Hand-over after the visit to the bakery-tool wholesaler

They want an expandable pastry cutter: a hand tool with a row of cutting wheels that spreads to set the strip width. Their customers are small bakeries and keen home bakers, who now cut pastry, fresh pasta and tray bakes one line at a time against a ruler. The strips come out uneven and bake unevenly.

What they need:

- One pass over the sheet gives four equal strips, with both outer edges trimmed. A second pass across the first gives squares.
- Any strip width from 15 to 100 mm, without steps. The four strips should agree within 2 mm.
- Sheets up to 20 mm thick, cut through to a flat board.
- Width set by hand, without tools. The setting must stay put while the baker locks it. Once locked, it must hold against 30 N sideways on an outer wheel, at any width and with butter on the tool.
- Bakers press with up to 25 N a hand, 50 N in all. With wide strips, one outer wheel can meet a whole hand's share. Nothing may stay bent, wherever the tool is held.
- Closed, it goes into a drawer compartment 270 mm long, 70 mm wide and 70 mm high.
- No more than 450 g, as it is used at arm's length across a table.
- It touches food, lives among flour, butter, sugar and salt, and is washed by hand in hot water. It must not rust.

Volume is 50,000 a year. It has to fit no other equipment. Processes and suppliers are open.

The designer's answer:

## What the strips and the drawer ask for

Four strips with trimmed edges need five wheels. At 100 mm strips the outer wheels stand 400 mm apart, yet the closed tool must fit a 270 x 70 mm compartment.

The worst bending load on an arm is 25 N at its wheel with the hand far behind. I size the arm for a grip at the rear end of its slot, 204.4 mm from the axle: 25 x 204.4 = 5,110 N mm.

## One movement that sets four equal gaps

| Option | At the brief's limits | Verdict |
|---|---|---|
| Wheels and sleeves on one shaft | Shaft of 400 mm or more; widths in steps | Does not fit the drawer |
| Crossed links between parallel arms | Folds along the arms; all gaps change together | Chosen |
| Toothed rack to hold the setting | At 15 mm, one 1 mm tooth moves the gap to 22 mm | Not stepless |
| Screw clamp on the sliders | Can be tightened at any width | Chosen |

Two links, riveted at mid-length, form an X between neighbouring arms. Their front ends turn on pivots fixed in the arms, and their rear ends on sliders in the arms' slots. Equal halves keep the arms parallel. Neighbouring Xs share a pivot and a slider, so all gaps match.

A 110 mm link would reach 100 mm, but with only √(110² − 100²) = 46 mm between pivot and slider. The slot's 0.2 mm of play could then swing an arm 0.25°. A 134 mm link leaves 89 mm and halves that. It opens to 120 mm, where the sliders meet the slots' front ends. Closing stops at 11.2 mm, where neighbouring axles meet.

## Wheels that clear a 20 mm sheet

The eyes that hold the axle reach 5.2 mm below its centre. A 50 mm wheel leaves only 19.8 mm beneath them; 55 mm leaves 22.3 mm. On thick sheets the rear must be held up by 5° or more, to keep the wing nuts clear.

A 0.9 mm disc would wobble on a plain pin, so it runs between two eyes. A 1.0 mm bush in its bore holds the eyes apart and takes the riveting force. The rim can lean about 0.1/10.4 x 27.5 = 0.3 mm each way.

## An arm that is also the fork and the handle

The arm is one flat bar, 10 x 2.2 mm, with its front slit and curled into the eyes. At the slot the section modulus is 5.8 x 2.2²/6 = 4.68 mm³, so 5,110 N mm gives 1,092 MPa. Half-hard 304 yields at 760 MPa; 420 hardened to 48 HRC yields at about 1,300 MPa. In 2 mm strip the stress would be 1,320 MPa. Strip of 3 mm would add about 60 g and break the mass limit.

## Joints that neither rattle nor bind

At 15 mm strips, slider movement is multiplied about ninefold in the gap, so links have only 0.1 mm of play on the rivets' 4 mm shoulders, and a little more on the lock screws' threads.

- **Pivots:** a wave washer in a 0.7 mm space presses the links together. Its friction should hold the setting while the baker reaches for the nuts.
- **Corners:** each outer arm lacks one link at its pivot and one at its slider. Two close-gauge 0.8 mm fillers replace it on the pivot. Standard washers vary by 0.1 mm each. Every pivot has one already, and two more could take the wave washer out of its 0.5 to 0.9 mm working room. On the slider, two standard washers serve, as the lock there takes up their variation.
- **Crossings and riveted sliders:** these have 0.15 and 0.25 mm of end play.
- **Spacers:** 1.5 mm rings keep the links level at the sliders. The crossing rivets' rolled tails pass 0.8 mm above the arms, which they overlap below 15 mm pitch.

Arms 1, 3 and 5 have M4 screws and wing nuts as sliders. The screws have no shoulder, so tightening squeezes links, spacer and arm together.

## Pieces at 50,000 tools a year

These quantities pay for dies and heading tools.

| Piece (per tool) | Material | Process and what it asks |
|---|---|---|
| Arm (5) | 420, 48 HRC | Pierce, trim and curl soft in one die; saw the 1 mm slit, too narrow to punch in 2.2 mm strip; harden. Inner curl radius 3 mm, 1.4 thicknesses |
| Wheel (5) | 420, hardened | Blank, tumble, harden flat, grind bevels, brush; spare stock on the rim |
| Bush (5) | 301 spring strip | Blank; strip gauge sets side play |
| Upper, lower link (4 + 4) | 304, half hard | Pierce and crop coil; only the middle punch differs |
| Axle (5); crossing (4), pivot (5) and slider rivet (2) | 304 | Cold head, with hollow tails to roll over |
| Spacer (5), filler (4) | 430 | Blank from close-gauge strip |

Bought: M4 washers, wave washers, retaining washers for the slider rivets, lock screws and wing nuts. The nuts are nickel-plated brass, which does not gall on a stainless screw.

## Riveting while the tools can still reach

1. Lay wheel and bush in a nest, slide the fork over them, insert the axle and roll its tail.
2. Rivet each cross alone, then slide the four together sideways. Each lies over its neighbour at one end and under it at the other.
3. Stand pivot rivets, slider rivets and screws head down. Stack on them the upper corner rings, the lattice, the lower corner rings, the pivots' washers, then wave washers and spacers.
4. Add arms and retaining washers, roll the tails, then fit the washers and nuts of the locks.

## Check against the brief

| Target | Verdict |
|---|---|
| Four strips in one pass | Missed from 80 mm with the outer arms held, else to be tested. Five wheels are there, but the lattice is springy. With 50 N on the outer arms, the middle wheel gets an estimated 3 N at 25 mm pitch and none from 80 mm. For wide strips the hands must move inward; if holding arms 2 and 4 doesn't get all five through the sheet either, the links must be stiffer, and heavier |
| 15 to 100 mm, no steps | Met: 11.2 to 120 mm |
| Strips within 2 mm | To be tested. Play of 0.1 mm along one link shifts a 15 mm gap by 134/15 x 0.1 = 0.9 mm |
| 20 mm sheets | Height met: 22.3 mm under the eyes, with the rear held up. Cutting through is to be tested with the middle wheel and, when arms 2 and 4 are held, with the outer two |
| Set without tools | To be tested. Three wing nuts do it, but only friction keeps their screws from turning with them |
| Stays put while being locked | To be tested. Wave washers vary widely: an estimated 1.4 to 14 N moves the closed frame |
| Holds 30 N sideways | To be tested, greasy and at 15 mm. Locks on arms 2 and 4 alone would hold an estimated 22 N at 12.5 mm and 34 N at 25 mm: about 10 N from the clamped links' turning, the rest from the sliders and in step with the width. At 15 mm that makes 10 + 14.4 = 24 N. The three locks clamp as many link ends but half as many sliders again: 10 + 14.4 x 3/2 = 32 N |
| 25 N on a wheel, any grip | Missed from about 50 mm strips with the middle arm held by its tail alone, else to be tested. At the slot's rear end the arm sees 25 x 204.4/4.68 = 1,092 MPa, below its yield of about 1,300 MPa. With only the middle arm held, a link of quarter-hard 304 (515 MPa) would yield at an estimated 21 N on an outer wheel; half-hard (760 MPa), it bears 21 x 760/515 = 31 N. Both are to be load-tested, also with the middle arm held by its tail alone, where an outer wheel twists it as well: at 100 mm strips by 25 x 200 = 5,000 N mm. The slot's two 2.9 x 2.2 mm sides then see about 5,000/(2 x 0.22 x 2.9 x 2.2²) = 810 MPa of shear and, with the bending, √(1,092² + 3 x 810²) = 1,780 MPa. At 50 mm strips, half the twist still brings it to the yield of about 1,300 MPa. The arms need a stronger section there, or a grip that keeps hands off the tails |
| Drawer 270 x 70 x 70 mm | Met: 241.5 x 56 x 55 mm. Wings left crosswise make it 4 x 11.2 + 20 = 64.8 mm wide |
| 450 g | Met: 424 g (arms 159, links 144, wheels 76, the rest 45) |
| Food, washing, no rust | To be tested. All is stainless but the plated nuts |
| 50,000 a year | Processes suit it; not costed |

Some other weak spots stay open. Stainless turns on stainless in the joints and may gall; if a wear test shows it, the rivets need another alloy. The lock screws' threads run in the slots; if they catch or wear, the screws need plain shanks there. Finger room between the closed wing nuts is small; if bakers can't turn them, narrower nuts must be found. The fully open frame jams if pushed shut by the arms' tails, so it must be pushed between pivot and slider; slots that end nearer 100 mm are to be tried as a cure.

## A better grip, or stiffer links and arms, to come

The links and arms in the model that follows are not yet stiffened. Release waits for a grip or links that make all five wheels cut, and for a grip or arms that bear the twist at the tail. At 424 g, the tool leaves 26 g for stiffer links and arms.

design.py (build123d, millimetres) builds the pieces and their assembly, and ends with product, the parts list, where each made piece names the folder of its shop programs. Its other words: bodies: what moves as one, the first standing still; joins: how the copies of a body hold; joints: a tree, each at 0 in the pose drawn; lifted: off the floor for this move; stops: copies that meet at the end of a range; loops: pins that close a linkage; rolls: how it runs on the floor; order: each copy with the way it comes from, and how far; show: about six seconds of the product at work; comes_out: pulls right out; along: threaded on before the wire is fixed; carries: the load of its use; yearly: how many are made in a year; spec: the ratings, loads, sizes and flows of such a product.

FILE: design.py
"""Sizes are in the tool's own frame: x runs forward from the axles, z up from the arms' underside."""
from math import asin, atan2, cos, degrees, hypot, radians, sin, sqrt

from build123d import *


# Wheel, and the bush that it runs on
WHEEL_D, BEVEL_W = 55, 2
WHEEL_T, EDGE_LAND = 0.9, 0.1
BUSH_D, BUSH_T = 8.4, 1  # thicker than the wheel: the axle clamps the eyes on it and the wheel stays free

# Fits
HOLE_D, SHOULDER_D = 4.1, 4  # in the links
TAIL_HOLE_D, TAIL_D = 3.1, 3
EYE_D, AXLE_D = 6, 5.9
BORE_D = BUSH_D + 0.2  # in the wheel
CROSSING_PLAY = 0.15  # a shoulder is this much longer than its stack
SLIDER_PLAY = 0.25  # likewise, on a stack of four pieces

STRIP = "stainless steel 304"  # half hard, yield 760 MPa

# Arm: curled and slit while soft, then hardened through
ARM_STEEL, ARM_HRC = "stainless steel 420", 48  # yield about 1300 MPa
ARM_L, ARM_W, ARM_T = 214, 10, 2.2  # length from the axle
END_RISE = 1.5  # arch of the cropped ends of arms and links
EYE_R, CURL = EYE_D / 2, 300
SLOT_W = 4.2
SLOT_REAR_X = -206.5
FORK_W, FORK_REAR_X, FORK_FRONT_X, FORK_RAMP = 4, -30.5, -9.5, 1.5
SLIT_W = BUSH_T
TAPER = 0.7  # each prong runs inward by this, which leaves room for the axle's ends when the tool is shut
EYE_W = ARM_W - 2 * TAPER
PIVOT_X = -70
AXLE_Z = ARM_T + EYE_R

# Links
LINK_L, LINK_W, LINK_T = 134, 10, 1.6  # length between the end holes
LINK_END, LINK_EDGE_R = 6, 0.3

# Rivets
HEAD_D, HEAD_H, HEAD_RIM = 6, 1.4, 0.6
ROLL_D, ROLL_H, HOLLOW_D = 5, 0.7, 2  # rolled tail
AXLE_HEAD_D, AXLE_HEAD_H = 8, 1.4
AXLE_ROLL_D, AXLE_ROLL_H, AXLE_HOLLOW_D = 7.5, 1.2, 4.4
HOLLOW_IN, HOLLOW_CONE = 0.4, 0.4  # the hollow's reach into the joint
MOUTH_R = 0.4
NECK_R, LEAD_IN = 0.15, 0.1  # under the head, and at the end of the shoulder

# Washers are ISO 7089 M4. Spacers and fillers have their outline, in strip held to 0.02 in thickness like the arms' and links'.
WASHER_D, WASHER_T, WASHER_EDGE_R = 9, 0.8, 0.2
WASHER_BORE, SPACER_BORE = 4.3, 4.2
RETAINER_BORE = 3.2  # ISO 7093 M3 under the slider rivets, outside the stack
CORNER_RINGS = 2  # in place of the missing link at each corner: fillers on a pivot, washers on a slider
FILLER_T = LINK_T / CORNER_RINGS  # with only one washer (0.7 to 0.9) on each pivot, the wave washer's room stays within 0.5 to 0.9
SPACER_T = 1.5  # one on each slider, as high as the two rings on a pivot so that the links lie level

WAVE_BORE, WAVE_T, WAVES = 4.3, 0.5, 2
WAVE_H = SPACER_T - WASHER_T

SCREW_D, SCREW_PITCH = 4, 0.7
SCREW_L = 14
SCREW_HEAD_D, SCREW_HEAD_H, SCREW_HEAD_R = 7, 2.6, 1.8
RECESS_L, RECESS_W, RECESS_DEEP, RECESS_CORE_D = 4.2, 0.8, 2.2, 2.2
RECESS_SLOPE, RECESS_TURN = 55, 35

# Wing nut: M4, German form, in brass so that it does not gall on the screw
NUT_SPAN, NUT_H, NUT_SEAT_D, NUT_NOSE_D, NUT_BOSS_H = 20, 10.5, 8, 6, 4.6
WING_T, WING_R, WING_TURN = 1.9, 0.3 * NUT_H, -10

# Linkage
ARMS, BAYS = range(1, 6), range(1, 5)  # a bay is the cross between arms n and n + 1
RIVETED, LOCKED = (2, 4), (1, 3, 5)
PITCH, PITCH_OPEN = 12.5, 120
PITCH_SHUT = EYE_W + AXLE_HEAD_H + AXLE_ROLL_H  # each axle meets the next
SLANT = degrees(asin(PITCH / LINK_L))
SLIDER_SHUT_X, SLIDER_X, SLIDER_OPEN_X = (PIVOT_X - sqrt(LINK_L**2 - p**2) for p in (PITCH_SHUT, PITCH, PITCH_OPEN))
SLOT_FRONT_X = SLIDER_OPEN_X + SCREW_D / 2  # open: the sliders meet the ends of the slots
CROSS_X = (PIVOT_X + SLIDER_X) / 2
ARM_Y = {n: (n - 3) * PITCH for n in ARMS}
BAY_Y = {n: ARM_Y[n] + PITCH / 2 for n in BAYS}
LOWER_Z = ARM_T + SPACER_T
UPPER_Z = LOWER_Z + LINK_T
TOP_Z = UPPER_Z + LINK_T
NUT_Z = -WASHER_T - WAVE_T
CORNER_PIVOTS, CORNER_SLIDERS = [(1, LOWER_Z), (5, UPPER_Z)], [(5, LOWER_Z), (1, UPPER_Z)]  # arm, z of the missing link
FILLERS = [(PIVOT_X, n, z + k * FILLER_T) for n, z in CORNER_PIVOTS for k in range(CORNER_RINGS)]  # x, arm, z
WASHERS = (
    [(PIVOT_X, n, ARM_T + WAVE_H) for n in ARMS]
    + [(SLIDER_X, n, z + k * WASHER_T) for n, z in CORNER_SLIDERS for k in range(CORNER_RINGS)]
    + [(SLIDER_X, n, -WASHER_T) for n in LOCKED]
)

TIP_BACK = -SLIDER_X + (NUT_SPAN / 2 - WING_R) * cos(radians(WING_TURN))
TIP_DOWN = AXLE_Z - NUT_Z + NUT_H - WING_R
TILT = degrees(asin((WHEEL_D / 2 - WING_R) / hypot(TIP_BACK, TIP_DOWN)) - atan2(TIP_DOWN, TIP_BACK))
POSE = Pos(0, 0, WHEEL_D / 2) * Rot(0, -TILT, 0) * Pos(0, 0, -AXLE_Z)

STANDING = (Align.CENTER, Align.CENTER, Align.MIN)
HANGING = (Align.CENTER, Align.CENTER, Align.MAX)


def make_arm():
    with BuildPart() as arm:
        with BuildSketch():
            with BuildLine():
                x, y = END_RISE - ARM_L, ARM_W / 2
                root, knee, slit = FORK_REAR_X + FORK_W / 2, FORK_FRONT_X - FORK_RAMP, SLIT_W / 2
                for s in (1, -1):
                    Polyline((x, s * y), (root, s * y), (knee, s * EYE_W / 2), (0, s * EYE_W / 2),
                             (0, s * slit), (FORK_FRONT_X, s * slit), (knee, s * (FORK_W / 2 - TAPER)), (root, s * FORK_W / 2))
                ThreePointArc((x, y), (-ARM_L, 0), (x, -y))
                ThreePointArc((root, FORK_W / 2), (FORK_REAR_X, 0), (root, -FORK_W / 2))
            make_face()
            with Locations(((SLOT_REAR_X + SLOT_FRONT_X) / 2, 0)):
                SlotOverall(SLOT_FRONT_X - SLOT_REAR_X, SLOT_W, mode=Mode.SUBTRACT)
            with Locations((PIVOT_X, 0)):
                Circle(TAIL_HOLE_D / 2, mode=Mode.SUBTRACT)
        extrude(amount=ARM_T)
        # The tips of the prongs curl up and back into the eyes.
        revolve(arm.faces().group_by(Axis.X)[-1], Axis((0, 0, AXLE_Z), (0, -1, 0)), CURL)
    return arm.part


def make_wheel():
    with BuildPart() as wheel:
        with BuildSketch(Plane.XZ):
            r = WHEEL_D / 2
            half = [(BORE_D / 2, WHEEL_T / 2), (r - BEVEL_W, WHEEL_T / 2), (r, EDGE_LAND / 2)]
            Polygon(*[(x, -z) for x, z in half], *reversed(half), align=None)
        revolve(axis=Axis.Z)
    return wheel.part


def link(middle_d):
    with BuildPart() as bar:
        with BuildSketch():
            with BuildLine():
                tip = LINK_L / 2 + LINK_END
                x, y = tip - END_RISE, LINK_W / 2
                for s in (1, -1):
                    Line((-s * x, -s * y), (s * x, -s * y))
                    ThreePointArc((s * x, -s * y), (s * tip, 0), (s * x, s * y))
            make_face()
            with GridLocations(LINK_L, 0, 2, 1):
                Circle(HOLE_D / 2, mode=Mode.SUBTRACT)
            Circle(middle_d / 2, mode=Mode.SUBTRACT)
        extrude(amount=LINK_T)
        fillet(bar.edges().filter_by(Axis.X), LINK_EDGE_R)
    return bar.part


def make_upper_link():
    return link(HOLE_D)


def make_lower_link():
    return link(TAIL_HOLE_D)  # the crossing rivet's shoulder seats round the smaller hole


def neck(rivet):
    """The edge where the shank leaves the head."""
    return rivet.edges().filter_by(GeomType.CIRCLE).filter_by_position(Axis.Z, -0.01, 0.01).sort_by(SortBy.RADIUS)[0]


def hollow(part, grip, roll_h, d):
    """Rounds a rivet's rolled end and sinks the hollow into it."""
    with BuildPart() as rivet:
        add(part)
        fillet(rivet.edges().sort_by(Axis.Z)[0], 0.9 * roll_h)
        with Locations((0, 0, HOLLOW_IN - grip)):
            Cylinder(d / 2, HOLLOW_IN + roll_h, align=HANGING, mode=Mode.SUBTRACT)
            Cone(d / 2, 0, HOLLOW_CONE, align=STANDING, mode=Mode.SUBTRACT)
        fillet(rivet.edges().group_by(Axis.Z)[0].sort_by(SortBy.RADIUS)[0], MOUTH_R)
    return rivet.part


def shoulder_rivet(shoulder, held):
    """The links turn on the shoulder; the tail is rolled over a piece of thickness held."""
    with BuildPart() as rivet:
        with BuildSketch(Plane.XZ) as head:
            with BuildLine():
                Polyline((0, HEAD_H), (0, 0), (HEAD_D / 2, 0), (HEAD_D / 2, HEAD_RIM))
                TangentArc((0, HEAD_H), (HEAD_D / 2, HEAD_RIM), tangent=(1, 0))
            make_face()
            fillet(head.vertices().group_by(Axis.X)[-1].sort_by(Axis.Y)[-1], HEAD_RIM)
        revolve(axis=Axis.Z)
        Cylinder(SHOULDER_D / 2, shoulder, align=HANGING)
        fillet(neck(rivet), NECK_R)
        chamfer(rivet.edges().sort_by(Axis.Z)[0], LEAD_IN)
        Cylinder(TAIL_D / 2, shoulder + held, align=HANGING)
        with Locations((0, 0, -shoulder - held)):
            Cylinder(ROLL_D / 2, ROLL_H, align=HANGING)
    return hollow(rivet.part, shoulder + held, ROLL_H, HOLLOW_D)


def make_crossing_rivet():
    return shoulder_rivet(LINK_T + CROSSING_PLAY, LINK_T)


def make_pivot_rivet():
    return shoulder_rivet(TOP_Z - ARM_T, ARM_T)


def make_slider_rivet():
    return shoulder_rivet(TOP_Z + SLIDER_PLAY, WASHER_T)


def make_axle():
    with BuildPart() as axle:
        Cylinder(AXLE_HEAD_D / 2, AXLE_HEAD_H, align=STANDING)
        fillet(axle.edges().sort_by(Axis.Z)[-1], 0.75 * AXLE_HEAD_H)
        Cylinder(AXLE_D / 2, EYE_W, align=HANGING)
        fillet(neck(axle), NECK_R)
        with Locations((0, 0, -EYE_W)):
            Cylinder(AXLE_ROLL_D / 2, AXLE_ROLL_H, align=HANGING)
    return hollow(axle.part, EYE_W, AXLE_ROLL_H, AXLE_HOLLOW_D)


def ring(d, bore, t, edge_r=0):
    with BuildPart() as disc:
        Cylinder(d / 2, t, align=STANDING)
        if edge_r:
            fillet(disc.edges().filter_by(GeomType.CIRCLE), edge_r)
        Hole(bore / 2)
    return disc.part


def make_bush():
    return ring(BUSH_D, EYE_D, BUSH_T)


def make_washer():
    return ring(WASHER_D, WASHER_BORE, WASHER_T, WASHER_EDGE_R)


def make_spacer():
    return ring(WASHER_D, SPACER_BORE, SPACER_T, WASHER_EDGE_R)


def make_filler():
    return ring(WASHER_D, SPACER_BORE, FILLER_T, WASHER_EDGE_R)


def make_retaining_washer():
    return ring(WASHER_D, RETAINER_BORE, WASHER_T)


def make_wave_washer():
    rise, turns = (WAVE_H - WAVE_T) / 2, [radians(a) for a in range(0, 360, 15)]
    rims = [Edge.make_spline([(d / 2 * cos(a), d / 2 * sin(a), rise + rise * cos(WAVES * a)) for a in turns], periodic=True)
            for d in (WAVE_BORE, WASHER_D)]
    with BuildPart() as washer:
        extrude(Face.make_surface_from_curves(*rims), amount=WAVE_T, dir=(0, 0, 1))
    return washer.part


def make_lock_washer():
    """A wave washer, flat under the tight nut. Slackened, it still holds the screw's head on its stack against turning."""
    return ring(WASHER_D, WAVE_BORE, WAVE_T)


def make_lock_screw():
    with BuildPart() as screw:
        Cylinder(SCREW_HEAD_D / 2, SCREW_HEAD_H, align=STANDING)
        fillet(screw.edges().sort_by(Axis.Z)[-1], SCREW_HEAD_R)
        Cylinder(SCREW_D / 2, SCREW_L, align=HANGING)
        chamfer(screw.edges().sort_by(Axis.Z)[0], SCREW_PITCH / 2)
        for plane in (Plane.XZ, Plane.YZ):
            with BuildSketch(plane):
                with Locations((0, SCREW_HEAD_H - RECESS_DEEP / 2)):
                    Trapezoid(RECESS_L, RECESS_DEEP, RECESS_SLOPE, rotation=180)
            extrude(amount=RECESS_W / 2, both=True, mode=Mode.SUBTRACT)
        with Locations((0, 0, SCREW_HEAD_H)):
            Cone(RECESS_W / 2, RECESS_CORE_D / 2, RECESS_DEEP, align=HANGING, mode=Mode.SUBTRACT)
    return screw.part


def make_wing_nut():
    with BuildPart() as nut:
        for side in (-1, 1):
            with BuildSketch(Plane.XZ):  # a round ear that narrows toward the boss
                with Locations((side * (NUT_SPAN / 2 - WING_R), NUT_H - WING_R)):
                    Circle(WING_R)
                with Locations((side * 0.38 * NUT_NOSE_D, NUT_BOSS_H / 2)):
                    Circle(0.36 * NUT_BOSS_H)
                make_hull()
            extrude(amount=WING_T / 2, both=True)
        fillet(nut.edges().group_by(Axis.Y)[0] + nut.edges().group_by(Axis.Y)[-1], 0.3 * WING_T)
        Cone(NUT_SEAT_D / 2, NUT_NOSE_D / 2, NUT_BOSS_H, align=STANDING)
        Hole(SCREW_D / 2)
    return nut.part


def place(x, y, z):
    return POSE * Pos(x, y, z)


if __name__ == "__main__":
    arm, wheel, bush, axle = make_arm(), make_wheel(), make_bush(), make_axle()
    upper_link, lower_link = make_upper_link(), make_lower_link()
    crossing_rivet, pivot_rivet, slider_rivet = make_crossing_rivet(), make_pivot_rivet(), make_slider_rivet()
    washer, spacer, wave_washer, retaining_washer = make_washer(), make_spacer(), make_wave_washer(), make_retaining_washer()
    filler, lock_screw, lock_washer, wing_nut = make_filler(), make_lock_screw(), make_lock_washer(), make_wing_nut()
    assembly = Compound(children=[
        *[place(0, ARM_Y[n], 0) * arm for n in ARMS],  # Arm
        *[place(0, ARM_Y[n], AXLE_Z) * Rot(-90, 0, 0) * wheel for n in ARMS],  # Wheel
        *[place(0, ARM_Y[n] - BUSH_T / 2, AXLE_Z) * Rot(-90, 0, 0) * bush for n in ARMS],  # Bush
        *[place(0, ARM_Y[n] + EYE_W / 2, AXLE_Z) * Rot(-90, 0, 0) * axle for n in ARMS],  # Axle
        *[place(CROSS_X, BAY_Y[n], LOWER_Z) * Rot(0, 0, SLANT) * lower_link for n in BAYS],  # Lower link
        *[place(CROSS_X, BAY_Y[n], UPPER_Z) * Rot(0, 0, -SLANT) * upper_link for n in BAYS],  # Upper link
        *[place(CROSS_X, BAY_Y[n], TOP_Z + CROSSING_PLAY) * crossing_rivet for n in BAYS],  # Crossing rivet
        *[place(PIVOT_X, ARM_Y[n], TOP_Z) * pivot_rivet for n in ARMS],  # Pivot rivet
        *[place(SLIDER_X, ARM_Y[n], TOP_Z) * slider_rivet for n in RIVETED],  # Slider rivet
        *[place(SLIDER_X, ARM_Y[n], -SLIDER_PLAY - WASHER_T) * retaining_washer for n in RIVETED],  # Retaining washer
        *[place(x, ARM_Y[n], z) * washer for x, n, z in WASHERS],  # Washer
        *[place(x, ARM_Y[n], z) * filler for x, n, z in FILLERS],  # Filler
        *[place(PIVOT_X, ARM_Y[n], ARM_T) * wave_washer for n in ARMS],  # Wave washer
        *[place(SLIDER_X, ARM_Y[n], ARM_T) * spacer for n in ARMS],  # Spacer
        *[place(SLIDER_X, ARM_Y[n], TOP_Z) * Rot(0, 0, RECESS_TURN) * lock_screw for n in LOCKED],  # Lock screw
        *[place(SLIDER_X, ARM_Y[n], NUT_Z) * lock_washer for n in LOCKED],  # Lock washer
        *[place(SLIDER_X, ARM_Y[n], NUT_Z) * Rot(180, 0, -WING_TURN) * wing_nut for n in LOCKED],  # Wing nut
    ])


def point(x, y, z):
    return list(place(x, y, z).position)


FORWARD, BACK, UP, DOWN = (list(Vector(v).rotate(Axis.Y, -TILT)) for v in ((1, 0, 0), (-1, 0, 0), (0, 0, 1), (0, 0, -1)))
ACROSS = [0, 1, 0]
SHUT, TRAVEL = SLIDER_SHUT_X - SLIDER_X, SLIDER_OPEN_X - SLIDER_X
SLACK = 240  # two thirds of a turn free a slider and leave the lock washer just pressing
NUT_OFF = 360 * (SCREW_L - TOP_Z + NUT_Z) / SCREW_PITCH  # here the nut leaves the screw
CUTTING_LOAD = 50  # newtons from both hands
RINGS = {f"{name}-{k}": at for name, places in (("Washer", WASHERS), ("Filler", FILLERS)) for k, at in enumerate(places, 1)}


def washers_on(x, n):
    return [name for name, at in RINGS.items() if at[:2] == (x, n)]


def copies(name, numbers):
    return [f"{name}-{k}" for k in range(1, len(numbers) + 1)]


def stack(names, travel=20):
    return {"put": names, "from": DOWN, "travel": travel}


def washer_layers(low, high):
    """Steps that stack the washers and fillers between two heights, from the rivets' heads onward."""
    levels = sorted({z for *_, z in RINGS.values() if low <= z < high}, reverse=True)
    return [stack([name for name, at in RINGS.items() if at[2] == level]) for level in levels]


def hinge(name, on, moves, x, y):
    return {"name": name, "type": "hinge", "on": on, "moves": moves, "at": point(x, y, UPPER_Z), "axis": DOWN}


def bay_joints(n):
    """The cross of bay n hangs on the arm nearer the middle and carries the other arm."""
    inner, outer, first, second = (n, n + 1, "upper", "lower") if n >= 3 else (n + 1, n, "lower", "upper")
    return [hinge(f"{first} pivot {n}", f"arm {inner}", f"{first} {n}", PIVOT_X, ARM_Y[inner]),
            hinge(f"crossing {n}", f"{first} {n}", f"{second} {n}", CROSS_X, BAY_Y[n]),
            hinge(f"{second} pivot {n}", f"{second} {n}", f"arm {outer}", PIVOT_X, ARM_Y[outer])]


def made(folder, material, **more):
    return {"folder": folder, "material": material, "finish": "stainless steel", **more}


def bought(name, **more):
    return {"bought": name, "material": "stainless steel 304", "finish": "stainless steel", **more}


def m4(male, z):
    return [{"male": male, "d": SCREW_D, "pitch": SCREW_PITCH, "from": [0, 0, 0], "to": [0, 0, z]}]


# The hands pull the outer arms
SETTING = {n: {"holds_by": [f"Spacer-{n}", f"Arm-{n}"]} for n in LOCKED}
SETTING[3] |= {"range": [SHUT, TRAVEL], "lifted": True, "after": {f"lock {n}": SLACK for n in LOCKED}}

product = {
    "name": "Expandable five-wheel pastry cutter",
    "yearly": 50000,
    "pieces": {
        "Arm": made("arm", ARM_STEEL),
        "Wheel": made("wheel", "stainless steel 420"),
        "Bush": made("bush", "stainless spring steel 301"),
        "Upper link": made("upper_link", STRIP),
        "Lower link": made("lower_link", STRIP),
        "Axle": made("axle", "stainless steel 304", set=True),
        "Crossing rivet": made("crossing_rivet", "stainless steel 304", set=True),
        "Pivot rivet": made("pivot_rivet", "stainless steel 304", set=True),
        "Slider rivet": made("slider_rivet", "stainless steel 304", set=True),
        "Washer": bought("ISO7089 M4"),
        "Spacer": made("spacer", "stainless steel 430"),
        "Filler": made("filler", "stainless steel 430"),
        "Wave washer": bought("wave spring washer DIN137 B 4.3 x 9 x 0.5, for M4, stainless",
                              material="stainless spring steel 301", grams=0.2, flexible=True),
        "Lock washer": bought("DIN137 M4", material="stainless spring steel 301"),
        "Retaining washer": bought("large washer ISO7093 M3, 9 x 0.8, A2 stainless", grams=0.35),
        "Lock screw": bought(f"pan head screw JIS B 1111 M4 x {SCREW_L}, cross recess, A2 stainless", grams=1.8, threads=m4(True, -SCREW_L)),
        "Wing nut": bought("wing nut M4, German form, span 20, nickel-plated brass", material="brass C260", finish="nickel",
                           grams=2.4, threads=m4(False, NUT_BOSS_H)),
    },
    # Washers, fillers, spacers and slider pins are free to turn, but for friction
    "bodies": {
        **{f"arm {n}": [f"{name}-{n}" for name in ("Arm", "Axle", "Bush", "Pivot rivet", "Wave washer")] + washers_on(PIVOT_X, n)
           for n in (3, 1, 2, 4, 5)},
        **{f"wheel {n}": [f"Wheel-{n}"] for n in ARMS},
        **{f"upper {n}": [f"Upper link-{n}"] for n in BAYS},
        **{f"lower {n}": [f"Lower link-{n}", f"Crossing rivet-{n}"] for n in BAYS},
        **{f"slider {n}": [f"Slider rivet-{k}", f"Retaining washer-{k}", f"Spacer-{n}", *washers_on(SLIDER_X, n)]
           for k, n in enumerate(RIVETED, 1)},
        **{f"slider {n}": [f"Lock screw-{k}", f"Lock washer-{k}", f"Spacer-{n}", *washers_on(SLIDER_X, n)]
           for k, n in enumerate(LOCKED, 1)},
        **{f"nut {n}": [f"Wing nut-{k}"] for k, n in enumerate(LOCKED, 1)},
    },
    "joins": [
        *[[f"{rivet}-{n}", f"Arm-{n}", "stake"] for rivet in ("Axle", "Pivot rivet") for n in ARMS],
        *[[f"Crossing rivet-{n}", f"Lower link-{n}", "stake"] for n in BAYS],
        *[[f"Slider rivet-{k}", f"Retaining washer-{k}", "stake"] for k, _ in enumerate(RIVETED, 1)],
    ],
    "joints": [
        *[joint for n in (3, 4, 2, 1) for joint in bay_joints(n)],
        *[{"name": f"slide {n}", "type": "slide", "on": f"arm {n}", "moves": f"slider {n}",
           "at": point(SLIDER_X, ARM_Y[n], 0), "axis": FORWARD, **SETTING.get(n, {})} for n in ARMS],
        *[{"name": f"lock {n}", "type": "screw", "on": f"slider {n}", "moves": f"nut {n}", "at": point(SLIDER_X, ARM_Y[n], 0),
           "axis": DOWN, "pitch": SCREW_PITCH, "range": [0, NUT_OFF], "comes_out": True, "lifted": True} for n in LOCKED],
        *[{"name": f"spin {n}", "type": "hinge", "on": f"arm {n}", "moves": f"wheel {n}",
           "at": point(0, ARM_Y[n], AXLE_Z), "axis": ACROSS} for n in ARMS],
    ],
    "loops": [
        {"between": [f"{level} {n}", f"slider {m}"], "at": point(SLIDER_X, ARM_Y[m], UPPER_Z), "axis": UP}
        for n in BAYS for level, m in (("lower", n), ("upper", n + 1))
    ],

    "stops": [
        {"joint": "slide 3", "at": SHUT, "between": ["Axle-2", "Axle-3"]},
        {"joint": "slide 3", "at": TRAVEL, "between": ["Lock screw-2", "Arm-3"]},
    ],
    "rolls": {"along": [1, 0, 0], "wheels": [[f"spin {n}", f"Wheel-{n}"] for n in ARMS]},

    "order": [
        # Wheel and bush stay flat in a nest while the fork slides over them; they are lifted only once the axle is rolled.
        *[{"group": f"fork {n}", "steps": [
            {"put": [f"Wheel-{n}"]},
            {"put": [f"Bush-{n}"], "from": ACROSS, "travel": 5},
            {"put": [f"Arm-{n}"], "from": BACK, "travel": 45},
            {"put": [f"Axle-{n}"], "from": ACROSS, "travel": 20}]} for n in ARMS],
        # Each cross is riveted by itself, while the punch can reach its tail.
        *[{"group": f"cross {n}", "steps": [
            {"put": [f"Crossing rivet-{n}"]},
            stack([f"Upper link-{n}"]),
            stack([f"Lower link-{n}"])]} for n in BAYS],
        # A cross lies over its neighbour at one end and under it at the other, so they are slid together sideways.
        {"group": "lattice", "steps": [
            {"put": ["@cross 1"]},
            *[{"put": [f"@cross {n}"], "from": ACROSS, "travel": 30} for n in BAYS[1:]]]},
        # The other rivets and the screws stand head down in a fixture; their tails are rolled once the retaining washers are on.
        {"put": copies("Pivot rivet", ARMS) + copies("Slider rivet", RIVETED) + copies("Lock screw", LOCKED)},
        *washer_layers(UPPER_Z, TOP_Z),
        stack(["@lattice"]),
        *washer_layers(LOWER_Z, UPPER_Z),
        *washer_layers(ARM_T, LOWER_Z),
        stack(copies("Wave washer", ARMS) + copies("Spacer", ARMS)),
        *[stack([f"@fork {n}"], 60) for n in ARMS],
        stack(copies("Retaining washer", RIVETED)),
        *washer_layers(NUT_Z, 0),
        stack(copies("Lock washer", LOCKED)),
        stack(copies("Wing nut", LOCKED)),
    ],
    "show": [
        {"move": {f"lock {n}": SLACK for n in LOCKED}, "seconds": 0.7},
        {"move": {"slide 3": TRAVEL}, "seconds": 1.8},
        {"move": {"slide 3": TRAVEL / 6}, "seconds": 1},
        {"move": {f"lock {n}": 0 for n in LOCKED}, "seconds": 0.7},
        {"move": {"roll": 200}, "seconds": 2},
    ],
    "carries": [{"on": ["Arm-1", "Arm-5"], "newtons": CUTTING_LOAD}],
    "spec": {
        "size": [ARM_L + WHEEL_D / 2, len(BAYS) * PITCH + PITCH_SHUT, WHEEL_D],
        # Spread wide, an outer wheel takes the whole load of one hand.
        "loads": [{"on": "Wheel-1", "newtons": CUTTING_LOAD / 2, "way": [0, 0, 1], "at": [0, ARM_Y[1], 0]}],
    },
}
